**Background**

We are a small specialist maker of pneumatic gripping parts and sell through dealers to food and packing lines. Customers pick fruit, baked goods and light packs that rigid jaws bruise. They need a three-finger soft pneumatic gripper module: one row of fingers that works against a second module or a fixed fence.

**Goals**

- Carry 150 g a finger, both on round goods of 40 to 80 mm and on flat-sided packs.
- At 1.0 bar, press with 5 N a finger, 20 mm below its root.
- Move each free fingertip at least 40 mm toward the work at +1.0 bar, and at least 35 mm away at -0.3 bar.
- Close on the work within 50 ms.
- Last 5 million grips a finger.
- Let the user change a worn finger with common hand tools. Dealers should stock one spare that fits all three places.
- Cost no more than 90 euros to make.

**Constraints**

- Volume: 300 modules a year.
- Mounting: flat against the underside of our 4 mm slotted plate, by three M5 threads in one line at 40 mm pitch.
- Supply: our existing valve box, -0.3 to +1.0 bar, through one tube of 6 mm outside diameter. No electrics on the module.
- Size, vented and without the tube: at most 120 mm along the row, 50 mm deep and 105 mm below the plate.
- Mass: at most 140 g.
- Food contact to EU 1935/2004, with daily wet wiping.
- We can pay for one dedicated forming tool, and one fitter assembles everything at a bench.

---

**What one bar has to do**

The hard number is 5 N at 20 mm below the root, which is 0.10 N m a finger from only one bar. The same moment gives 3.0 N at 33.5 mm, halfway down the finger, and 1.7 N at 59 mm, near the tip. With a friction of 0.5 that carries about 150 g and 86 g. So the payload depends on where the work touches, and flat packs held by the fingertips will be the difficult case.

A hinged finger with a small piston could do it: on an 8 mm lever it needs 12.5 N, a 12.6 mm bore at one bar. But three of them bring pivots, sliding seals and return springs to be kept clean, and a rigid finger still needs a soft pad that follows the fruit. I make the finger itself the actuator: a hollow rubber body that curls toward its stiffer side.

A plain tube won't curl far enough. To turn 85 degrees, a wall 14 mm from the stiff side must grow by 21 mm over 54 mm of air room, or 38 percent. In rubber of 3.6 MPa, a strip 16 mm wide and 1.2 mm thick needs about 26 N for that, while one bar on 196 mm² gives 20 N. The wall must unfold instead of stretch, so the side away from the work becomes a bellows of six ribs. Vacuum folds them together and opens the grip.

**The finger**

It is 77 mm long, 20 wide and 22 deep over its gripping bars, with 67.5 mm exposed. The material is food-grade silicone of 60 Shore A. The bellows wall is 1.2 mm at its front; 1.5 mm would be about twice as stiff in bending and cost travel both ways. The gripping wall is 3.8 mm, thinned to 1.7 at six rounded grooves, so that it bends without stretching much. A seventh groove lies at the lower end of the air room. Beside the grooves, seven bars stand 1.8 mm proud to hold the work. The air room ends 13.6 mm above the tip, and the solid blade below slides under soft goods.

At the first waist and the first rib the room measures about 96 and 196 mm². One bar makes 10 and 20 N there, about 5 and 8 mm from the middle of the gripping wall, which averages 0.10 N m. That just meets the need, with nothing to spare.

At 900 fingers a year this piece earns the one forming tool: two halves and a ribbed core. The core must be stripped out through the root, so I let no waist stretch by more than half on the way, and the last rib of the room is narrower for the same reason.

**Holding a rubber root**

Pressure on about 220 mm² inside the root seal pulls with 22 N; the rated 5 N makes it 27 N. A clamping frame round each root would take two screws a finger and leave dirt traps outside. A nut moulded into the rubber would block the core. So a stainless root insert is pushed in after moulding. Its hexagonal flange catches 0.8 to 1.9 mm under a rubber lip, and the socket keeps the collar from spreading over it. I estimate that the lip holds 65 N without friction, still to be tested.

One M3 shoulder screw from above draws the root home. Its 10 mm shoulder stops on the insert's stem, steel on steel, so creep of the plastic can't loosen it. The tightening torque, 0.3 N m and up to 0.43 more for the locking patch, could turn a hexagon in soft rubber. A six-lobed key at the stem's foot therefore sits in the manifold: 28 N a lobe on about 1.1 mm² is 25 MPa, and sintered PA12 yields at about 45. The insert is turned from 14 mm hexagon bar, whose flats become the flange. Six 1.2 mm holes beside the thread let the air through, 6.8 mm² a finger; three would give 3.4, hardly more than a finger's third of the larger port that flat packs need, 3.1, and would throttle the air a second time.

The collar is D-shaped, so the finger goes in one way round. A grey 1 mm silicone ring lies in its groove. A bead on the manifold's spigot, inside the collar, and a band in the socket outside squeeze ring and rubber together by 0.5 of their 2.4 mm.

**One body for three sockets and the air**

The mounting threads are 40 mm apart, so I put the fingers at the same pitch, each beside its own mounting screw. The manifold is then 105 mm long and 24.5 high.

Milled from solid, it would need a long gallery drilled from one end and plugged, and undercutting tools round each beaded spigot. Moulding it needs a second tool, which the budget excludes. Laser-sintered PA12 makes sockets, spigots and gallery in one piece at 300 a year. The gallery is a plain 4 mm bore that opens into an 8.2 mm chamber over each finger, so the powder can be blown out through the sockets. Apart from the gallery, the webs between the bosses are solid, with rounded edges, for wiping. The screw seats are faced, the glands reamed and the insert holes drilled afterwards, and a food-safe coat closes the surface. The outer bosses carry a similar spot face to the port's, unopened.

Threads cut in PA12 would wear with every remounting, so M5 heat-set inserts of stainless steel go in. They lie 9.7 mm from the finger axes, which leaves 2.5 mm of wall to the screw wells; three bulges keep 2.3 mm outside them. A sideways 5 N at a fingertip, 92 mm down, prises at an insert with about 100 N over a 4.6 mm heel. Half the knurled skin, 88 mm² at 20 MPa, should hold 1.8 kN. The mounting screw itself pulls with about 1.5 kN at 1.5 N m. The insert's flush rim must take that on the plate, so the slots must be narrower than its 7.1 mm; their width is still to be asked.

The air enters by one bought push-in fitting on the middle boss, on the side away from the work. It seats with its O-ring on the steel head of its own insert, so the squeeze doesn't depend on the print. Epoxy seals that head to the body. The 6 mm tube is the only line; there is no cable.

**Bench order and finger changes**

The fitter melts in the four inserts, seals the port's, and screws in the fitting. Each finger gets its insert and ring and becomes one set, the same for all three places. The set is pushed up into its socket. The screw, with its O-ring already on the shoulder, then pulls it home. A leak test at both pressures follows. Then a plug, 2.7 mm of 8.4 mm food-grade silicone cord, is tucked into each screw well edge first, so that the air gets out. Last, the three M5 x 12 flange screws are started for the plate.

To change a finger, the user takes the module off the plate with an 8 mm spanner, because the wells open upward beneath it, pries out the plug with a small screwdriver and undoes one screw with a 2 mm key. The plug goes back in afterwards.

**Check against the brief**

- 150 g a finger: on round goods that reach the middle bar, about 150 g at rest by the sum above, with some help from the bars below; to be tested. Missed on flat-sided packs, which meet only the last bar: I estimate 65 to 85 g at a friction of 0.5. Fast robot moves lower both. So the finger must get a wider and deeper air room, with at least 150/65 = 2.3 times the moment at one bar and a share on top for the robot's moves, to be worked out before the mould is ordered. That costs mass, filling time, pull on the root lip and stretch when the core is stripped, and all four sums must be done again.
- 5 N at 20 mm: not shown. The estimate just reaches it, with nothing left for the rubber's own stiffness, so the larger air room must bring the margin here too; to be tested.
- Tip travel: estimated at 47 mm in and 41 mm out, against 40 and 35; to be tested.
- 50 ms: to be tested with the present air rooms, missed with those that flat packs need. The fitting's 5.4 mm² passage must fill about 18 cm³ of finger room. At some 200 m/s that takes 20 to 30 ms with the rooms growing, and the rest is left for valve and tube. The air room that flat packs need is about 2.3^(2/3) = 1.7 times as large, if width and depth grow alike, and would take 34 to 51 ms. The air holes of the root inserts are ready for that, but the fitting must pass at least 1.7 times the air before release. That takes 9.2 mm², round which an M5 thread would keep only 0.3 mm of wall, so a larger port has to be worked out together with the finger.
- 5 million grips: to be tested, first at the grooves.
- Finger change and single spare: met, but the module comes off the plate.
- Mounting: met, with three M5 threads at 40 mm and a flat top, provided that the plate's slots are narrower than 7.1 mm.
- Supply: met, with one 6 mm tube and no electrics; leak tightness at both pressures to be tested.
- Size: met, at 105 mm long of 120, 43 deep of 50 over bulge and fitting, and 92 below the plate of 105.
- Mass: by estimate three finger sets of 16 g, manifold 45, screws, inserts, seals and plugs 25, fitting 4, so about 120 g of the 140 allowed. The larger air rooms and passages may add 18 g at most, still to be checked.
- Food contact: to be tested on the chosen silicone and coating. The webs wipe clean, but open screw wells, 6 mm deep, would hold water under the plate. Germs could grow there and drip onto the food, so a food-grade silicone plug fills each well above the screw head, flush with the top. The 0.1 mm gap round each finger root is still open up to the collar ring and can hold water too; it needs a sealing lip at the manifold's underside, which isn't in the model yet.
- 90 euros: not costed; prices for the manifold, finger, root insert and bought parts must be added up before release. The printed manifold, one finger shape and standard bought parts serve it.
- One forming tool and one fitter: met; only the finger needs a mould, and all assembly is bench work.

The model doesn't have the larger air rooms, the larger port with its fitting and the sealing lips round the finger roots yet.

design.py (build123d, millimetres) builds the pieces and their assembly, and ends with product, the parts list, where each made piece names the folder of its shop programs. Its other words: bodies: what moves as one, the first standing still; joins: how the copies of a body hold; joints: a tree, each at 0 in the pose drawn; cables: drawn only; order: each copy with the way it comes from, and how far; show: about six seconds of the product at work; stands: false if it is held, hung or bolted down; mounted: what a wall, door or bench holds; flexes: a piece that bends as the hinge; limbs: a latch, tab or flap that bends as part of its piece; yearly: how many are made in a year; spec: the ratings, loads, sizes and flows of such a product; drives: what moves each axis; tools: tool points with their payload; tolerances: datums, sizes and fits that matter, by piece.

FILE: design.py
"""Soft pneumatic gripper module: three silicone bellows fingers in a row under one manifold."""

from build123d import *


# Row. Heights count from the fingertips; the bellows and the port face -y.
PITCH = 40
ROW = (-PITCH, 0, PITCH)
SEAT = 67.5  # underside of the manifold
TOP = 92  # mounting face

# Finger
FINGER_L, FINGER_W, FINGER_D = 77, 20, 22
FACE = 9.4  # y of the gripping face
FACE_R = 1.2  # its long edges
BARS, BAR_PITCH = 7, 8.5
BAR_L, BAR_H, BAR_OUT, BAR_R = 17.4, 3.5, 1.8, 0.5
GROOVE_R, GROOVE_DEPTH, GROOVE_EDGE_R = 2.2, 2.1, 0.6
ROOT_TOP = 69.5
# Sections: height, depth from the gripping face, fullness of the flanks, fullness of the front, fall toward the front
ROOT = (ROOT_TOP, FINGER_D - BAR_OUT, 0.85, 0.56, 0)
WAISTS = [(64.4, 13.2, 0.55, 0.38, 0.1), (55.8, 12.9, 0.55, 0.38, 0.1), (46.8, 12.3, 0.55, 0.38, 0.1),
          (37.6, 11.2, 0.53, 0.38, 0.1), (28.2, 10, 0.5, 0.38, 0.1), (19.2, 8.3, 0.48, 0.38, 0.05)]
CRESTS = [(60.6, 19, 0.7, 0.6, 0.12), (51.7, 18.4, 0.7, 0.6, 0.12), (42.6, 17.5, 0.68, 0.58, 0.12),
          (33.2, 16.3, 0.66, 0.56, 0.1), (23.8, 14.8, 0.6, 0.54, 0.05), (14.8, 13, 0.56, 0.52, 0)]
BLADE = (7.3, 4.8, 0.7, 0.82, 0)
TIP_R, TIP_EDGE_R = 3.2, 1.9  # the blade's corners, and its end edge
# How far the skin runs along the finger before it turns: full crests and narrow waists
ROOT_RUN, CREST_RUN, WAIST_RUN, BLADE_RUN, TIP_RUN = 4.4, 3.7, 2, 3.6, 0.4
WALL, FACE_WALL = 1.2, 3.8  # bellows wall and gripping wall, in 60 Shore A
# Air room at those sections: half its width and the fullness of its flanks, for an even wall
ROOM_TOP, ROOM_ROOT_DEPTH, ROOM_ROOT, ROOM_ROOT_R = 68, 16.6, (6.2, 0.5), 5  # nearly round, inside the pocket's cone
ROOM_WAISTS = [(7.9, 0.38), (7.9, 0.37), (7.8, 0.35), (7.6, 0.29), (7.1, 0.25), (6, 0.22)]
ROOM_CRESTS = [(8.5, 0.63), (8.5, 0.63), (8.5, 0.6), (8.4, 0.56), (8.3, 0.48), (6.8, 0.36)]  # the last is narrower, to strip through its waist
ROOM_ROOT_RUN, ROOM_CREST_RUN, ROOM_WAIST_RUN, ROOM_R, ROOM_END = 1.5, 2.5, 3.2, 1, 1.2

# Collar: D outlines as (inset from the finger's width and gripping face, radius of the rear corners)
FOOT, FOOT_TOP = (0.7, 0.8), 70.3
STEP, STEP_TOP = (1, 0.5), 71.8
NECK, NECK_TOP = (2.4, 4.4), 73.3  # floor of the ring's groove
CONE, RIM = (1.8, 5), (2.5, 4.3)
MOUTH, RIM_R = (3.8, 3.4), 0.3
RING_CORD, RING_Z = 1, 72.7
THROAT = (MOUTH[0], 5.5)  # the mouth turns nearly round at the lip, so that the flange bears all round
LIP_PRELOAD, POCKET_GRIP = 0.3, 0.15  # the flange presses this far into the lip, and into the walls of its pocket
# The flange catches 0.8 to 1.9 under the lip, and the socket keeps the collar from spreading over it. Without friction the lip holds
# about 65 N; one bar and the rated load pull with 27 N.

# Root insert
STEM_D, STEM_TOP = 7.6, 76
STEM_R = 0.5  # where the stem grows out of its key
# A lobed key at the foot of the stem passes the screw's torque into the manifold's spigot; a lobe points to each corner of the flange
KEY_LOBES, KEY_D, KEY_CORE_D, KEY_H, FLUTE_R = 6, 9.4, 7.7, 2.5, 3
FLUTE_PCD, FLUTE_START = KEY_CORE_D + 2 * FLUTE_R, 180 / KEY_LOBES
AIR_HOLES, AIR_START = 6, -90
AIR_D, AIR_PCD = 1.2, 5.4
FLANGE_AF, FLANGE_D, FLANGE_TOP, FLANGE_T = 14, 15.6, 70.5, 1.2  # the hexagon of the bar clocks it in the collar, any of six ways round
NOSE_H = 2.3  # 45 degree lead-in, whose end is smaller than the throat
NOSE_D = FLANGE_D - 2 * NOSE_H
FLANGE_H, STEM_L = NOSE_H + FLANGE_T, STEM_TOP - FLANGE_TOP
INSERT_L = FLANGE_H + STEM_L
INSERT_Z = STEM_TOP - INSERT_L
BREAK = 0.3

# Manifold
HEIGHT = TOP - SEAT
BOSS_R, BOSS_Y, BACK, BACK_R = 12.5, -0.2, 12.3, 2.5
WEB_Y, WEB_RISE, WEB_EDGE_R, WEB_BLEND = -9.2, 4, 2, 2.2
EDGE_R = 0.9
BULGE_R, BULGE_BLEND = 5.5, 2
BULGE_H = 14
MOUNT_Y = 9.7
PORT_Z, SPOT_D, SPOT_Y, SPOT_R = 82.1, 10, -11.4, 0.4
WELL_D, SOFT_R = 8, 0.3  # the wells and the spot faces have soft rims
PLAY, RUBBER_PLAY, LEAD = 0.3, 0.1, 0.3  # printed clearance to metal and to rubber, and lead-in
KEY_PLAY = 0.2  # round the root insert's key
# The spigot's bead and the socket's band squeeze neck and ring together, by 0.5 of their 2.4; the relief takes the bulge
BEAD, BAND, RELIEF, BEAD_H = 0.3, 0.2, 0.4, 1.2
GALLERY_D, GALLERY_Z, CHAMBER_TOP = 4, 80.6, 82.8  # one plain bore, open into a socket at each end of each web
SCREW_HOLE, GLAND_D, GLAND_H = 4.4, 5.5, 1.6  # the reamed gland squeezes the screw's O-ring by a quarter
PILOT_D = 6.4  # the standard hole for an M5 heat-set insert, whose knurl melts into its wall
MOUNT_ROOM, PORT_ROOM = 1, 0.8  # room for the melt beyond the inserts; the port's tapers, to keep the wall to the well

# Bought parts
M3, M3_PITCH, M5, M5_PITCH = 3, 0.5, 5, 0.8
PLATE_T = 4  # room for the carrier's slotted plate
MOUNT_SCREW_L, MOUNT_BUSH_L, PORT_BUSH_L = 12, 9.5, 5.8
BUSH_D = 7.1  # over the knurl of the standard M5 heat-set inserts, whose rims stand flush round the mounting screws
BUSH_NOSE_D, BUSH_NOSE_L = 6.3, 1.2  # their plain nose centres them in the cold hole
BUSH_HEAD_D, BUSH_HEAD_T = 8, 1  # the head of the port's insert is the fitting's seat
MOUNT_SCREW_TURNS = (35, 24, 19)  # the screws are only started, and are tightened to 1.5 N m once the plate is under them
TUBE_D, FITTING_D, FITTING_L, FITTING_THREAD_L = 6, 10, 12.4, 5  # push-in socket for 6 mm tube
TUBE_IN, FITTING_HEX, BARB, BARB_L, SLEEVE_TRAVEL = 13, 2.5, 0.3, 1.5, 1
SLEEVE_D, SLEEVE_NECK_D, SLEEVE_T, SLEEVE_OUT, SLEEVE_IN = 11.8, 8.4, 1.4, 3, 6
HEX_AF, HEX_H, HEX_R, COLLAR_D, COLLAR_T, COLLAR_H, POINT = 8, 5.4, 1, 11.8, 1, 1.8, 0.6  # DIN 6921 M5
SHOULDER_D, SHOULDER_L, FINGER_THREAD_L, HEAD_D, HEAD_H, HEAD_HEX = 4, 10, 7, 7, 3, 2  # M3 shoulder screw
PORT_GROOVE_D, PORT_GROOVE_DEPTH = 7.6, 0.75  # the fitting's shoulder squeezes its O-ring by a quarter
WELL_FLOOR = STEM_TOP + SHOULDER_L  # stem and shoulder are the spacer that keeps the screw's load off the plastic
PLUG_T = TOP - WELL_FLOOR - HEAD_H  # the plug fills the well from the screw's head to the mounting face
PLUG_CORD_D, PLUG_CUT = 8.4, 2.7  # before it is squeezed into the well, which makes it longer

# Bending. The free tip curls 85 degrees and 47 mm toward the work within +1.0 bar, and spreads 62 degrees and 41 mm within -0.3 bar.
BEND_Y = FACE - FACE_WALL / 2
KNUCKLE_Y, KNUCKLE_Z = 3, 36.7
ROOT_BEND, TIP_BEND = (-22, 28), (-40, 57)
SPREAD, ON_WORK = (-20, -25), (2, 30)  # both bends at -0.2 bar, and wrapped round work of 40 mm, with the tips 21 mm in
GRIP_BAR, GRIP_N, GRIP_LEVER, GRIP_SECONDS, PAYLOAD_KG = 1, 5, 20, 0.05, 0.15
GRIP_Z = (BARS + 1) / 2 * BAR_PITCH

UP = (Align.CENTER, Align.CENTER, Align.MIN)
DOWN = (Align.CENTER, Align.CENTER, Align.MAX)
QUARTER = 0.55  # a cubic curve with this handle is a quarter circle


def section(z, depth, flank, front, droop, half=FINGER_W / 2, rear=FACE, corner=FACE_R):
    """Control points of the finger's D section: flat gripping face, two corners, two flanks that meet at the front."""
    start, nose, bend = rear - corner, FACE - depth, corner * (1 - QUARTER)
    right = [(0, nose), (front * half, nose), (half, start + flank * (nose - start)), (half, start),
             (half, rear - bend), (half - bend, rear), (half - corner, rear)]
    left = [(-x, y) for x, y in reversed(right)]
    spans = [right[:4], right[3:], [right[-1], left[0]], left[:4], left[3:]]
    return [[Vector(x, y, z - droop * (FACE - y)) for x, y in span] for span in spans]


def raised(spans, dz):
    return [[point + Vector(0, 0, dz) for point in span] for span in spans]


def outline(spans):
    return Face(Wire([Edge.make_bezier(*span) for span in spans]))


def skin(stations, end):
    """A smooth solid down through (section, run) stations, along the finger at each; three more sections round off its end."""
    bands = [(a, raised(a, -run_a), raised(b, run_b), b) for (a, run_a), (b, run_b) in zip(stations, stations[1:])]
    bands.append((stations[-1][0], *end))
    patches = [Face.make_bezier_surface(list(spans)) for band in bands for spans in zip(*band)]
    return Solid(Shell([outline(stations[0][0]), *patches, outline(end[-1])])).fix()


def dee(z, inset, corner):
    """The collar's outline at height z: round toward the bellows, flat toward the gripping face."""
    radius = FINGER_W / 2 - inset
    with BuildSketch(Plane.XY.offset(z), mode=Mode.PRIVATE) as sketch:
        Circle(radius)
        Rectangle(2 * radius, FACE - inset, align=(Align.CENTER, Align.MIN))
        split(bisect_by=Plane.XZ.offset(inset - FACE))
        fillet(sketch.vertices().group_by(Axis.Y)[-1], corner)
    return sketch.sketch


def grown(shape, by):
    return shape[0] - by, shape[1] + by


def finger_body():
    """The finger's outside: bellows, blade, grooved and barred gripping face, stepped collar."""
    stations = [(section(*ROOT), ROOT_RUN)]
    for waist, crest in zip(WAISTS, CRESTS):
        stations += [(section(*waist), WAIST_RUN), (section(*crest), CREST_RUN)]
    tip = section(TIP_R, *BLADE[1:])
    stations += [(section(*BLADE), BLADE_RUN), (tip, TIP_RUN)]
    end = [raised(tip, -QUARTER * TIP_R)]
    for share in (1 - QUARTER, 1):
        edge = share * TIP_EDGE_R
        end.append(section(0, BLADE[1] - edge, *BLADE[2:], FINGER_W / 2 - share * TIP_R, FACE - edge, FACE_R - share))
    with BuildPart() as body:
        add(skin(stations, end))
        with BuildSketch(Plane.YZ):
            with Locations([(FACE + GROOVE_R - GROOVE_DEPTH, (k + 1.5) * BAR_PITCH) for k in range(BARS)]):
                Circle(GROOVE_R)
        extrude(amount=FINGER_W, both=True, mode=Mode.SUBTRACT)
        fillet(body.faces().filter_by(GeomType.CYLINDER).edges(), GROOVE_EDGE_R)
        with BuildPart() as bars:
            with Locations([(0, FACE + BAR_OUT, (k + 1) * BAR_PITCH) for k in range(BARS)]):
                Box(BAR_L, BAR_OUT + 2 * BAR_R, BAR_H, align=(Align.CENTER, Align.MAX, Align.CENTER))
            fillet(bars.edges(), BAR_R)
        loft([dee(ROOT_TOP, *FOOT), dee(FOOT_TOP, *STEP)])
        extrude(dee(FOOT_TOP, *STEP), STEP_TOP - FOOT_TOP)
        extrude(dee(STEP_TOP, *NECK), NECK_TOP - STEP_TOP)
        loft([dee(NECK_TOP, *CONE), dee(FINGER_L, *RIM)])
        fillet(body.faces().sort_by(Axis.Z)[-1].edges(), RIM_R)
    return body.part


def flange(height, less=0):
    """The root insert's hexagon, with its corners turned off and its conical nose on z = 0."""
    with BuildPart() as hexagon:
        with BuildSketch(Plane.XZ):
            Polygon((0, 0), (NOSE_D / 2, 0), (FLANGE_D / 2 - less, NOSE_H - less), (FLANGE_D / 2 - less, height), (0, height), align=None)
        revolve(axis=Axis.Z)
        with BuildSketch():
            RegularPolygon(FLANGE_AF / 2 - less, 6, major_radius=False)
        extrude(amount=height, mode=Mode.INTERSECT)
    return hexagon.part


def finger_room():
    """The air room that follows the ribs, the pocket for the root insert and the collar's mouth."""
    def inner(row, half, flank, down=0, more=0, corner=ROOM_R):
        z, depth, _, front, droop = row
        return section(z - down, depth - WALL - more, flank, front, droop, half - more, FACE - FACE_WALL - more, corner)

    stations = [(inner((ROOM_TOP, ROOM_ROOT_DEPTH, *ROOT[2:]), *ROOM_ROOT, corner=ROOM_ROOT_R), ROOM_ROOT_RUN)]
    for waist, crest, room_waist, room_crest in zip(WAISTS, CRESTS, ROOM_WAISTS, ROOM_CRESTS):
        stations += [(inner(waist, *room_waist), ROOM_WAIST_RUN), (inner(crest, *room_crest), ROOM_CREST_RUN)]
    end = [inner(CRESTS[-1], *ROOM_CRESTS[-1], down * ROOM_END, more * ROOM_END) for down, more in ((QUARTER, 0), (1, 1 - QUARTER), (1, 1))]
    with BuildPart() as room:
        add(skin(stations, end))
        add(flange(FLANGE_TOP - LIP_PRELOAD - INSERT_Z, POCKET_GRIP).translate((0, 0, INSERT_Z)))
        extrude(dee(FLANGE_TOP, *THROAT), -FLANGE_T)
        loft([dee(FLANGE_TOP, *THROAT), dee(STEP_TOP, *MOUTH)])
        extrude(dee(STEP_TOP, *MOUTH), FINGER_L - RIM_R - STEP_TOP)
        loft([dee(FINGER_L - RIM_R, *MOUTH), dee(FINGER_L, *grown(MOUTH, RIM_R))])
    return room.part


def make_finger():
    with BuildPart() as finger:
        add(finger_body())
        add(finger_room(), mode=Mode.SUBTRACT)
    return finger.part


def make_root_insert():
    """The nut inside the collar: its solid flange lies behind the lip, and its thread and six air holes run through stem and flange."""
    with BuildPart() as insert:
        add(flange(FLANGE_H))
        Cylinder(KEY_D / 2, FLANGE_H + KEY_H, align=UP)
        chamfer(insert.edges().sort_by(Axis.Z)[-1], BREAK)
        Cylinder(STEM_D / 2, INSERT_L, align=UP)
        fillet(insert.faces().filter_by(Plane.XY).sort_by(Axis.Z)[-2].inner_wires()[0].edges(), STEM_R)
        chamfer(insert.edges().sort_by(Axis.Z)[-1], BREAK)
        with Locations((0, 0, FLANGE_H)):
            with PolarLocations(FLUTE_PCD / 2, KEY_LOBES, start_angle=FLUTE_START):
                Cylinder(FLUTE_R, STEM_L, align=UP, mode=Mode.SUBTRACT)
        with Locations((0, 0, INSERT_L)):
            Hole(M3 / 2)
            with PolarLocations(AIR_PCD / 2, AIR_HOLES, start_angle=AIR_START):
                Hole(AIR_D / 2)
    return insert.part


def key_seat():
    """The room for the root insert's key in the spigot's bore, with a lead-in on each rib."""
    rib, depth = FLUTE_R - KEY_PLAY, KEY_H + PLAY
    with BuildPart() as seat:
        Cylinder(KEY_D / 2 + KEY_PLAY, depth, align=UP)
        with BuildPart(mode=Mode.SUBTRACT) as ribs:
            with PolarLocations(FLUTE_PCD / 2, KEY_LOBES, start_angle=FLUTE_START):
                Cylinder(rib, depth, align=UP)
            chamfer(ribs.edges().group_by(Axis.Z)[0], LEAD)
    return seat.part


def socket():
    """The room for one finger's root, in the manifold's heights; the beaded spigot that backs the collar stays standing."""
    band, band_from, band_to = grown(NECK, RING_CORD - BAND), STEP_TOP + LEAD, NECK_TOP + PLAY
    tip, spigot, bead = grown(THROAT, -RELIEF), grown(MOUTH, -RELIEF), grown(MOUTH, BEAD)
    bead_from, bead_to = RING_Z - BEAD_H / 2, RING_Z + BEAD_H / 2
    step = grown(STEP, RUBBER_PLAY)

    def root(z, play):
        return outline(section(z, ROOT[1] + play, *ROOT[2:], FINGER_W / 2 + play, FACE + play, FACE_R + play))

    with BuildPart() as room:
        loft([root(SEAT, RUBBER_PLAY + LEAD), root(ROOT_TOP, RUBBER_PLAY)])
        loft([dee(ROOT_TOP, *grown(FOOT, RUBBER_PLAY)), dee(FOOT_TOP, *step)])
        extrude(dee(FOOT_TOP, *step), STEP_TOP - FOOT_TOP)
        loft([dee(STEP_TOP, *grown(band, LEAD)), dee(band_from, *band)])
        extrude(dee(band_from, *band), band_to - band_from)
        loft([dee(band_to, *band), dee(FINGER_L, *grown(RIM, RELIEF + PLAY))])
        loft([dee(FLANGE_TOP, *tip), dee(bead_from, *bead), dee(bead_to, *bead), dee(bead_to + BEAD + RELIEF, *spigot), dee(FINGER_L, *spigot)],
             ruled=True, mode=Mode.SUBTRACT)
        with BuildSketch(Plane.XZ):
            bore, hole, gland, well = STEM_D / 2 + PLAY, SCREW_HOLE / 2, GLAND_D / 2, WELL_D / 2
            Polygon((0, FLANGE_TOP), (bore + LEAD, FLANGE_TOP), (bore, FLANGE_TOP + LEAD), (bore, CHAMBER_TOP), (hole, CHAMBER_TOP),
                    (hole, WELL_FLOOR - GLAND_H - gland + hole), (gland, WELL_FLOOR - GLAND_H), (gland, WELL_FLOOR - LEAD), (gland + LEAD, WELL_FLOOR),
                    (well, WELL_FLOOR), (well, TOP), (0, TOP), align=None)
        revolve(axis=Axis.Z)
        add(key_seat().translate((0, 0, FLANGE_TOP)))
    return room.part.translate((0, 0, -SEAT))


def make_manifold():
    """Three D-shaped bosses and two webs with a flat top; its origin is under the middle boss."""
    spare, port_z = 2 * WEB_BLEND, PORT_Z - SEAT
    with BuildPart() as manifold:
        # Bosses and webs, blended while they are too high and too deep, then cut to size
        with BuildSketch():
            with Locations([(x, BOSS_Y) for x in ROW]):
                Circle(BOSS_R)
                Rectangle(2 * BOSS_R, BACK + spare, align=(Align.CENTER, Align.MIN))
        extrude(amount=HEIGHT + spare)
        with BuildSketch(Plane.YZ):
            with Locations((WEB_Y, WEB_RISE)):
                RectangleRounded(PITCH, PITCH, WEB_EDGE_R, align=(Align.MIN, Align.MIN))
        extrude(amount=PITCH, both=True)
        Box(3 * PITCH, 2 * BACK + spare, HEIGHT + spare / 2, align=UP, mode=Mode.INTERSECT)
        fillet(manifold.edges().filter_by(lambda edge: edge.is_interior), WEB_BLEND)
        with BuildSketch():
            with Locations((0, BACK)):
                RectangleRounded(2 * (PITCH + BOSS_R), PITCH, BACK_R, align=(Align.CENTER, Align.MAX))
        extrude(amount=HEIGHT + spare, mode=Mode.INTERSECT)
        # Bulges on the rear face, round the mounting inserts
        with Locations([(x, MOUNT_Y, HEIGHT - BULGE_H + BULGE_R) for x in ROW]):
            Cylinder(BULGE_R, BULGE_H, align=UP, rotation=(0, 0, -90))
            Sphere(BULGE_R, arc_size2=0, align=None, rotation=(0, 0, -90))
        rear = manifold.faces().filter_by(Plane.XZ).sort_by(SortBy.AREA)[-1]
        fillet([edge for edge in rear.edges() if min(abs(edge.center().X - x) for x in ROW) < BULGE_R and 0 < round(edge.center().Z) < HEIGHT], BULGE_BLEND)
        split(bisect_by=Plane.XY.offset(HEIGHT), keep=Keep.BOTTOM)
        # Soft edges round the top, the undersides of the bosses and the rear of the arches
        fillet(manifold.faces().sort_by(Axis.Z)[-1].edges(), EDGE_R)
        low = manifold.edges().filter_by_position(Axis.Z, -PLAY, WEB_RISE + PLAY)
        fillet([edge for edge in low if edge.center().Z < PLAY or edge.center().Y > BACK - PLAY], EDGE_R)
        # Spot faces of the two unopened ports
        with BuildPart(Plane.XZ.offset(-SPOT_Y), mode=Mode.SUBTRACT) as spots:
            with Locations((-PITCH, port_z), (PITCH, port_z)):
                Cylinder(SPOT_D / 2, BOSS_R, align=UP)
            fillet(spots.edges().group_by(Axis.Y)[-1], SPOT_R)
        fillet([edge for edge in manifold.edges(Select.LAST) if edge.geom_type == GeomType.BSPLINE], SOFT_R)
        # Sockets, air passages, and seats of the inserts
        with Locations([(x, 0, 0) for x in ROW]):
            add(socket(), mode=Mode.SUBTRACT)
        fillet([rim.edge() for rim in manifold.faces().sort_by(Axis.Z)[-1].inner_wires()], SOFT_R)
        with Locations((0, 0, GALLERY_Z - SEAT)):
            Cylinder(GALLERY_D / 2, 2 * PITCH, rotation=(0, 90, 0), mode=Mode.SUBTRACT)
            Cylinder(GALLERY_D / 2, -SPOT_Y - PORT_BUSH_L, align=UP, rotation=(90, 0, 0), mode=Mode.SUBTRACT)
        with Locations(Plane.XZ.offset(-SPOT_Y) * Pos(0, port_z)):
            Cylinder(FITTING_D / 2 + PLAY, BOSS_R, align=UP, mode=Mode.SUBTRACT)
            CounterSinkHole(PILOT_D / 2, BUSH_D / 2, PORT_BUSH_L, 90)
            with Locations((0, 0, -PORT_BUSH_L)):
                Cone(PILOT_D / 2 - PORT_ROOM, PILOT_D / 2, PORT_ROOM, align=DOWN, mode=Mode.SUBTRACT)
        with Locations([(x, MOUNT_Y, HEIGHT) for x in ROW]):
            CounterSinkHole(PILOT_D / 2, BUSH_D / 2, MOUNT_BUSH_L + MOUNT_ROOM, 90)
    return manifold.part


def make_ring(bore):
    with BuildPart() as ring:
        Torus((bore + RING_CORD) / 2, RING_CORD / 2)
    return ring.part


def make_collar_ring():
    """O-ring 15 x 1 as it lies, stretched a little, in the collar's D-shaped groove."""
    path = dee(0, *grown(NECK, RING_CORD / 2)).wire()
    with BuildPart() as ring:
        with BuildSketch(Plane(path @ 0, z_dir=path % 0)):
            Circle(RING_CORD / 2)
        sweep(path=path)
    return ring.part


def make_bush(length, head=0):
    """Knurled heat-set insert with a plain nose; its origin is on the face that it is melted into."""
    with BuildPart() as bush:
        Cylinder(BUSH_NOSE_D / 2, length, align=DOWN)
        chamfer(bush.edges().sort_by(Axis.Z)[0], BREAK)
        # The knurl has its full size at the rim; below, its crests lie in the hole's wall and are left off
        Cylinder(PILOT_D / 2, length - BUSH_NOSE_L, align=DOWN)
        Cone(PILOT_D / 2, BUSH_D / 2, (BUSH_D - PILOT_D) / 2, align=DOWN)
        if head:
            Cylinder(BUSH_HEAD_D / 2, head, align=UP)
        Hole(M5 / 2)
    return bush.part


def make_finger_screw():
    """Shoulder screw; its origin is under the head."""
    with BuildPart() as screw:
        Cylinder(M3 / 2, SHOULDER_L + FINGER_THREAD_L, align=DOWN)
        Cylinder(SHOULDER_D / 2, SHOULDER_L, align=DOWN)
        Cylinder(HEAD_D / 2, HEAD_H, align=UP)
        ends = screw.edges().sort_by(Axis.Z)
        chamfer([ends[0], ends[-1]], BREAK)
        with BuildSketch(Plane.XY.offset(HEAD_H)):
            RegularPolygon(HEAD_HEX / 2, 6, major_radius=False)
        extrude(amount=-HEAD_HEX, mode=Mode.SUBTRACT)
    return screw.part


def make_well_plug():
    """Piece of silicone cord as it lies, squeezed into the well over a finger screw; its origin is on its top."""
    with BuildPart() as plug:
        Cylinder(WELL_D / 2, PLUG_T, align=DOWN)
    return plug.part


def make_mounting_screw():
    with BuildPart() as screw:
        with BuildSketch():
            RegularPolygon(HEX_AF / 2, 6, major_radius=False)
            fillet(vertices(), HEX_R)
        extrude(amount=HEX_H)
        with BuildSketch(Plane.XZ):
            Polygon((0, 0), (HEX_AF, 0), (HEX_AF, HEX_H - HEX_AF / 4), (HEX_AF / 2, HEX_H), (0, HEX_H), align=None)
        revolve(axis=Axis.Z, mode=Mode.INTERSECT)
        with BuildSketch(Plane.XZ) as flange:
            Polygon((0, -MOUNT_SCREW_L), (M5 / 2 - POINT, -MOUNT_SCREW_L), (M5 / 2, POINT - MOUNT_SCREW_L), (M5 / 2, 0), (COLLAR_D / 2, 0),
                    (COLLAR_D / 2, COLLAR_T), (M5 / 2, COLLAR_H), (0, COLLAR_H), align=None)
            fillet(flange.vertices().group_by(Axis.X)[-1], 0.45 * COLLAR_T)
        revolve(axis=Axis.Z)
    return screw.part


def make_fitting():
    """Round push-in fitting with an inner hexagon; its origin is on the shoulder, which seats with its O-ring on the head of the port's insert."""
    floor = FITTING_L + SLEEVE_OUT - TUBE_IN
    with BuildPart() as fitting:
        Cylinder(FITTING_D / 2, FITTING_L, align=UP)
        chamfer(fitting.edges().filter_by(GeomType.CIRCLE), BREAK)
        Cylinder(M5 / 2, FITTING_THREAD_L, align=DOWN)
        chamfer(fitting.edges().sort_by(Axis.Z)[0], BREAK)
        with BuildSketch():
            Circle(PORT_GROOVE_D / 2)
            Circle(M5 / 2, mode=Mode.SUBTRACT)
        extrude(amount=PORT_GROOVE_DEPTH, mode=Mode.SUBTRACT)
        with Locations((0, 0, FITTING_L)):
            CounterBoreHole(TUBE_D / 2 + 0.05, SLEEVE_NECK_D / 2 + 0.05, SLEEVE_IN, FITTING_L - floor)
        with Locations((0, 0, FITTING_L - SLEEVE_IN + BARB_L)):
            Cylinder(SLEEVE_NECK_D / 2 + BARB + 0.05, BARB_L + SLEEVE_TRAVEL, align=DOWN, mode=Mode.SUBTRACT)
        with BuildSketch():
            RegularPolygon(FITTING_HEX / 2, 6, major_radius=False)
        extrude(amount=FITTING_L, both=True, mode=Mode.SUBTRACT)
    return fitting.part


def make_release_sleeve():
    """The fitting's release sleeve; its origin is on its outer face."""
    with BuildPart() as sleeve:
        Cylinder(SLEEVE_D / 2, SLEEVE_T, align=DOWN)
        fillet(sleeve.edges().filter_by(GeomType.CIRCLE), BREAK)
        Cylinder(SLEEVE_NECK_D / 2, SLEEVE_OUT + SLEEVE_IN, align=DOWN)
        with Locations((0, 0, -SLEEVE_OUT - SLEEVE_IN)):
            Cone(SLEEVE_NECK_D / 2 - BARB, SLEEVE_NECK_D / 2 + BARB, BARB_L, align=UP)
        CounterSinkHole(TUBE_D / 2 + 0.15, TUBE_D / 2 + BREAK, counter_sink_angle=90)
    return sleeve.part


def at_port(out):
    return Location((0, SPOT_Y - BUSH_HEAD_T - out, PORT_Z), (90, 0, 0))


if __name__ == "__main__":
    finger, root_insert, collar_ring = make_finger(), make_root_insert(), make_collar_ring()
    finger_screw, screw_ring, well_plug = make_finger_screw(), make_ring(SHOULDER_D), make_well_plug()
    mounting_bush, mounting_screw = make_bush(MOUNT_BUSH_L), make_mounting_screw()
    assembly = Compound(children=[
        Location((0, 0, SEAT)) * make_manifold(),  # Manifold-1
        *[Location((x, 0, 0)) * finger for x in ROW],  # Finger
        *[Location((x, 0, INSERT_Z)) * root_insert for x in ROW],  # Root insert
        *[Location((x, 0, RING_Z)) * collar_ring for x in ROW],  # Collar ring
        *[Location((x, 0, WELL_FLOOR)) * finger_screw for x in ROW],  # Finger screw
        *[Location((x, 0, WELL_FLOOR - GLAND_H / 2)) * screw_ring for x in ROW],  # Screw ring
        *[Location((x, 0, TOP)) * well_plug for x in ROW],  # Well plug
        *[Location((x, MOUNT_Y, TOP)) * mounting_bush for x in ROW],  # Mounting insert
        *[Location((x, MOUNT_Y, TOP + PLATE_T), (0, 0, turn)) * mounting_screw for x, turn in zip(ROW, MOUNT_SCREW_TURNS)],  # Mounting screw
        at_port(-BUSH_HEAD_T) * make_bush(PORT_BUSH_L, BUSH_HEAD_T),  # Port insert-1
        at_port(PORT_GROOVE_DEPTH / 2) * make_ring(M5),  # Port ring-1
        at_port(0) * make_fitting(),  # Fitting-1
        at_port(FITTING_L + SLEEVE_OUT) * make_release_sleeve(),  # Release sleeve-1
    ])

FINGERS = list(zip((1, 2, 3), ("left", "middle", "right"), ROW))
FITTING = "push-in fitting M5 for 6 mm tube, round, inner hexagon, -0.95 to 10 bar"
BUSH = f"heat-set threaded insert M5, knurled both ways, {BUSH_D} outside, for a {PILOT_D} hole, stainless"


def each(name):
    return [f"{name}-{n}" for n, _, _ in FINGERS]


def thread(male, d, pitch, start, end):
    return {"male": male, "d": d, "pitch": pitch, "from": [0, 0, start], "to": [0, 0, end]}


def bush_threads(length, head=0):
    return [thread(False, M5, M5_PITCH, head, -length)]


def curl(root, tip):
    return {name: angle for _, side, _ in FINGERS for name, angle in ((f"{side} finger", root), (f"{side} tip", tip))}


product = {
    "name": "Three-finger soft pneumatic gripper module",
    "yearly": 300,
    "pieces": {
        "Manifold": {"folder": "manifold", "material": "PA12", "finish": "#8c8c88 paint"},
        "Finger": {"folder": "finger", "material": "silicone", "finish": "#3584b4 rubber"},
        "Root insert": {"folder": "root_insert", "material": "stainless steel 303", "finish": "stainless steel",
                        "threads": [thread(False, M3, M3_PITCH, INSERT_L, 0)]},
        "Collar ring": {"bought": "O-ring 15 x 1, food-grade silicone", "material": "silicone", "finish": "grey rubber"},
        # It draws the collar home until its shoulder stops on the root insert, and is tightened there to 0.3 N m, steel on steel: the well's
        # floor is faced so that the plastic between head and flange is only snug. Its O-ring seals radially, whatever the preload.
        "Finger screw": {"bought": f"hexagon socket shoulder screw M3, plain shoulder {SHOULDER_D} x {SHOULDER_L} without undercut, A2, with locking patch",
                         "material": "stainless steel 304", "finish": "stainless steel",
                         "threads": [thread(True, M3, M3_PITCH, -SHOULDER_L, -SHOULDER_L - FINGER_THREAD_L)]},
        "Screw ring": {"bought": f"ORING {SHOULDER_D}x{RING_CORD}", "material": "rubber EPDM", "finish": "black rubber"},
        "Well plug": {"bought": f"round cord {PLUG_CORD_D}, food-grade silicone, cut {PLUG_CUT} long", "material": "silicone", "finish": "grey rubber"},
        "Mounting insert": {"bought": f"{BUSH}, {MOUNT_BUSH_L} long", "material": "stainless steel 303", "finish": "stainless steel",
                            "threads": bush_threads(MOUNT_BUSH_L)},
        "Mounting screw": {"bought": f"hexagon flange screw DIN 6921 M5x{MOUNT_SCREW_L}, A2, with locking patch", "material": "stainless steel 304",
                           "finish": "stainless steel", "threads": [thread(True, M5, M5_PITCH, 0, -MOUNT_SCREW_L)]},
        # The fitting's shoulder and its O-ring both land on this head, so the squeeze doesn't depend on the print or on how deep the insert sits.
        # The fitting is tightened to 0.5 N m.
        "Port insert": {"bought": f"{BUSH}, {PORT_BUSH_L} long under a head of {BUSH_HEAD_D} x {BUSH_HEAD_T}", "material": "stainless steel 303",
                        "finish": "stainless steel", "threads": bush_threads(PORT_BUSH_L, BUSH_HEAD_T)},
        "Port ring": {"bought": f"ORING {M5}x{RING_CORD}", "material": "rubber NBR", "finish": "black rubber"},
        "Fitting": {"bought": FITTING, "material": "brass", "finish": "nickel", "grams": 4, "threads": [thread(True, M5, M5_PITCH, 0, -FITTING_THREAD_L)]},
        "Release sleeve": {"bought": FITTING, "material": "acetal (POM)", "finish": "#bdbdb9 plastic", "grams": 0.4},
    },
    "bodies": {"manifold": ["Manifold-1"], **{side: [f"Finger-{n}"] for n, side, _ in FINGERS}},
    # The inserts are pressed in hot, and the PA12 freezes in their knurls.
    # A bead of food-grade epoxy then seals the rim of the port insert's head to the bare spot face, and stays below the fitting's seat.
    # The release sleeve slides 1 mm inside its fitting
    "joins": [*[[bush, "Manifold-1", "press"] for bush in (*each("Mounting insert"), "Port insert-1")],
              ["Release sleeve-1", "Fitting-1", "snap"],
              *[[plug, "Manifold-1", "press"] for plug in each("Well plug")]],  # held by their own squeeze
    "joints": [{"name": f"{side} finger", "type": "hinge", "on": "manifold", "moves": side, "at": [x, BEND_Y, SEAT], "axis": [1, 0, 0],
                "range": ROOT_BEND, "flexes": f"Finger-{n}"} for n, side, x in FINGERS],
    "limbs": [{"name": f"{side} tip", "of": f"Finger-{n}", "box": [[-FINGER_W, -FINGER_D, -1], [FINGER_W, FINGER_D, KNUCKLE_Z]],
               "at": [0, KNUCKLE_Y, KNUCKLE_Z], "axis": [1, 0, 0], "range": TIP_BEND} for n, side, _ in FINGERS],
    "drives": [{"joint": f"{side} finger", "by": [f"Root insert-{n}", f"Finger-{n}"], "rated": GRIP_N * GRIP_LEVER / 1000,
                "peak": GRIP_N * GRIP_LEVER / 1000, "speed": ROOT_BEND[1] / GRIP_SECONDS} for n, side, _ in FINGERS],
    "tools": [{"on": f"Finger-{n}", "at": [x, FACE + BAR_OUT, GRIP_Z], "payload_kg": PAYLOAD_KG} for n, _, x in FINGERS],
    # Supply: air at -0.3 to +1.0 bar from the separate valve box, by one 6 mm tube that ends at the fitting. It passes the port, the
    # gallery and the six holes of each root insert. The box switches and limits it; the module has no electrics.
    "cables": [],
    "order": [
        {"put": ["Manifold-1"]},
        {"put": each("Mounting insert"), "from": [0, 0, 1], "travel": 15},
        {"put": ["Port insert-1"], "from": [0, -1, 0], "travel": 15},
        {"put": ["Port ring-1"], "from": [0, -1, 0], "travel": 10},
        {"put": ["Fitting-1", "Release sleeve-1"], "from": [0, -1, 0], "travel": 15},
        # A finger is stocked and changed as one set with its insert and ring; the insert is pushed in on an M3 mandrel, with the root in a nest.
        # The set is pushed up until its ring meets the socket; the key has then entered, and the screw pulls the collar home.
        # The screw's O-ring is slid onto the shoulder first, up to the head, and enters its gland over the lead-in.
        *[step for n, side, _ in FINGERS for step in (
            {"group": f"{side} set", "steps": [
                {"put": [f"Finger-{n}"]},
                {"put": [f"Root insert-{n}"], "from": [0, 0, 1], "travel": 15},
                {"put": [f"Collar ring-{n}"], "from": [0, 0, 1], "travel": 10}]},
            {"group": f"{side} screw", "steps": [
                {"put": [f"Finger screw-{n}"]},
                {"put": [f"Screw ring-{n}"], "from": [0, 0, -1], "travel": 20}]},
            {"put": [f"@{side} set"], "from": [0, 0, -1], "travel": 15},
            {"put": [f"@{side} screw"], "from": [0, 0, 1], "travel": 30})],
        {"put": each("Well plug"), "from": [0, 0, 1], "travel": 15},
        {"put": each("Mounting screw"), "from": [0, 0, 1], "travel": 15},
    ],
    "show": [
        {"move": curl(*SPREAD), "seconds": 1.2},  # vacuum spreads the fingers
        {"move": curl(*ON_WORK), "seconds": 1},  # pressure grips
        {"move": curl(*ON_WORK), "seconds": 1},  # and holds
        {"move": curl(*SPREAD), "seconds": 1},  # release
        {"move": curl(*ON_WORK), "seconds": 1},  # the next grip
        {"move": curl(0, 0), "seconds": 0.8},  # vented, the rubber straightens
    ],
    "tolerances": {"Manifold": {"features": [{"at": at, "d": PILOT_D, "size": "H11"} for at in (
        *[[x, MOUNT_Y, HEIGHT - MOUNT_BUSH_L / 2] for x in ROW], [0, SPOT_Y + PORT_BUSH_L / 2, PORT_Z - SEAT])]}},
    "stands": False,
    "mounted": ["Manifold-1"],
    "spec": {
        "grams": 120,
        "size": [2 * (PITCH + BOSS_R), None, TOP + PLATE_T + HEX_H],
        "mates": [[bush, "M5"] for bush in each("Mounting insert")],
        "loads": [*[{"in": copy, "bar": GRIP_BAR} for copy in ("Manifold-1", *each("Finger"))],
                  *[{"on": f"Finger-{n}", "newtons": GRIP_N, "way": [0, 0, -1], "at": [x, FACE, SEAT - GRIP_LEVER]} for n, _, x in FINGERS]],
        "flows": [{"of": "air", "bar": GRIP_BAR, "in": [0, SPOT_Y - BUSH_HEAD_T - FITTING_L, PORT_Z], "out": [x, 0, CRESTS[-1][0]], "bore": AIR_D} for x in ROW],
    },
}
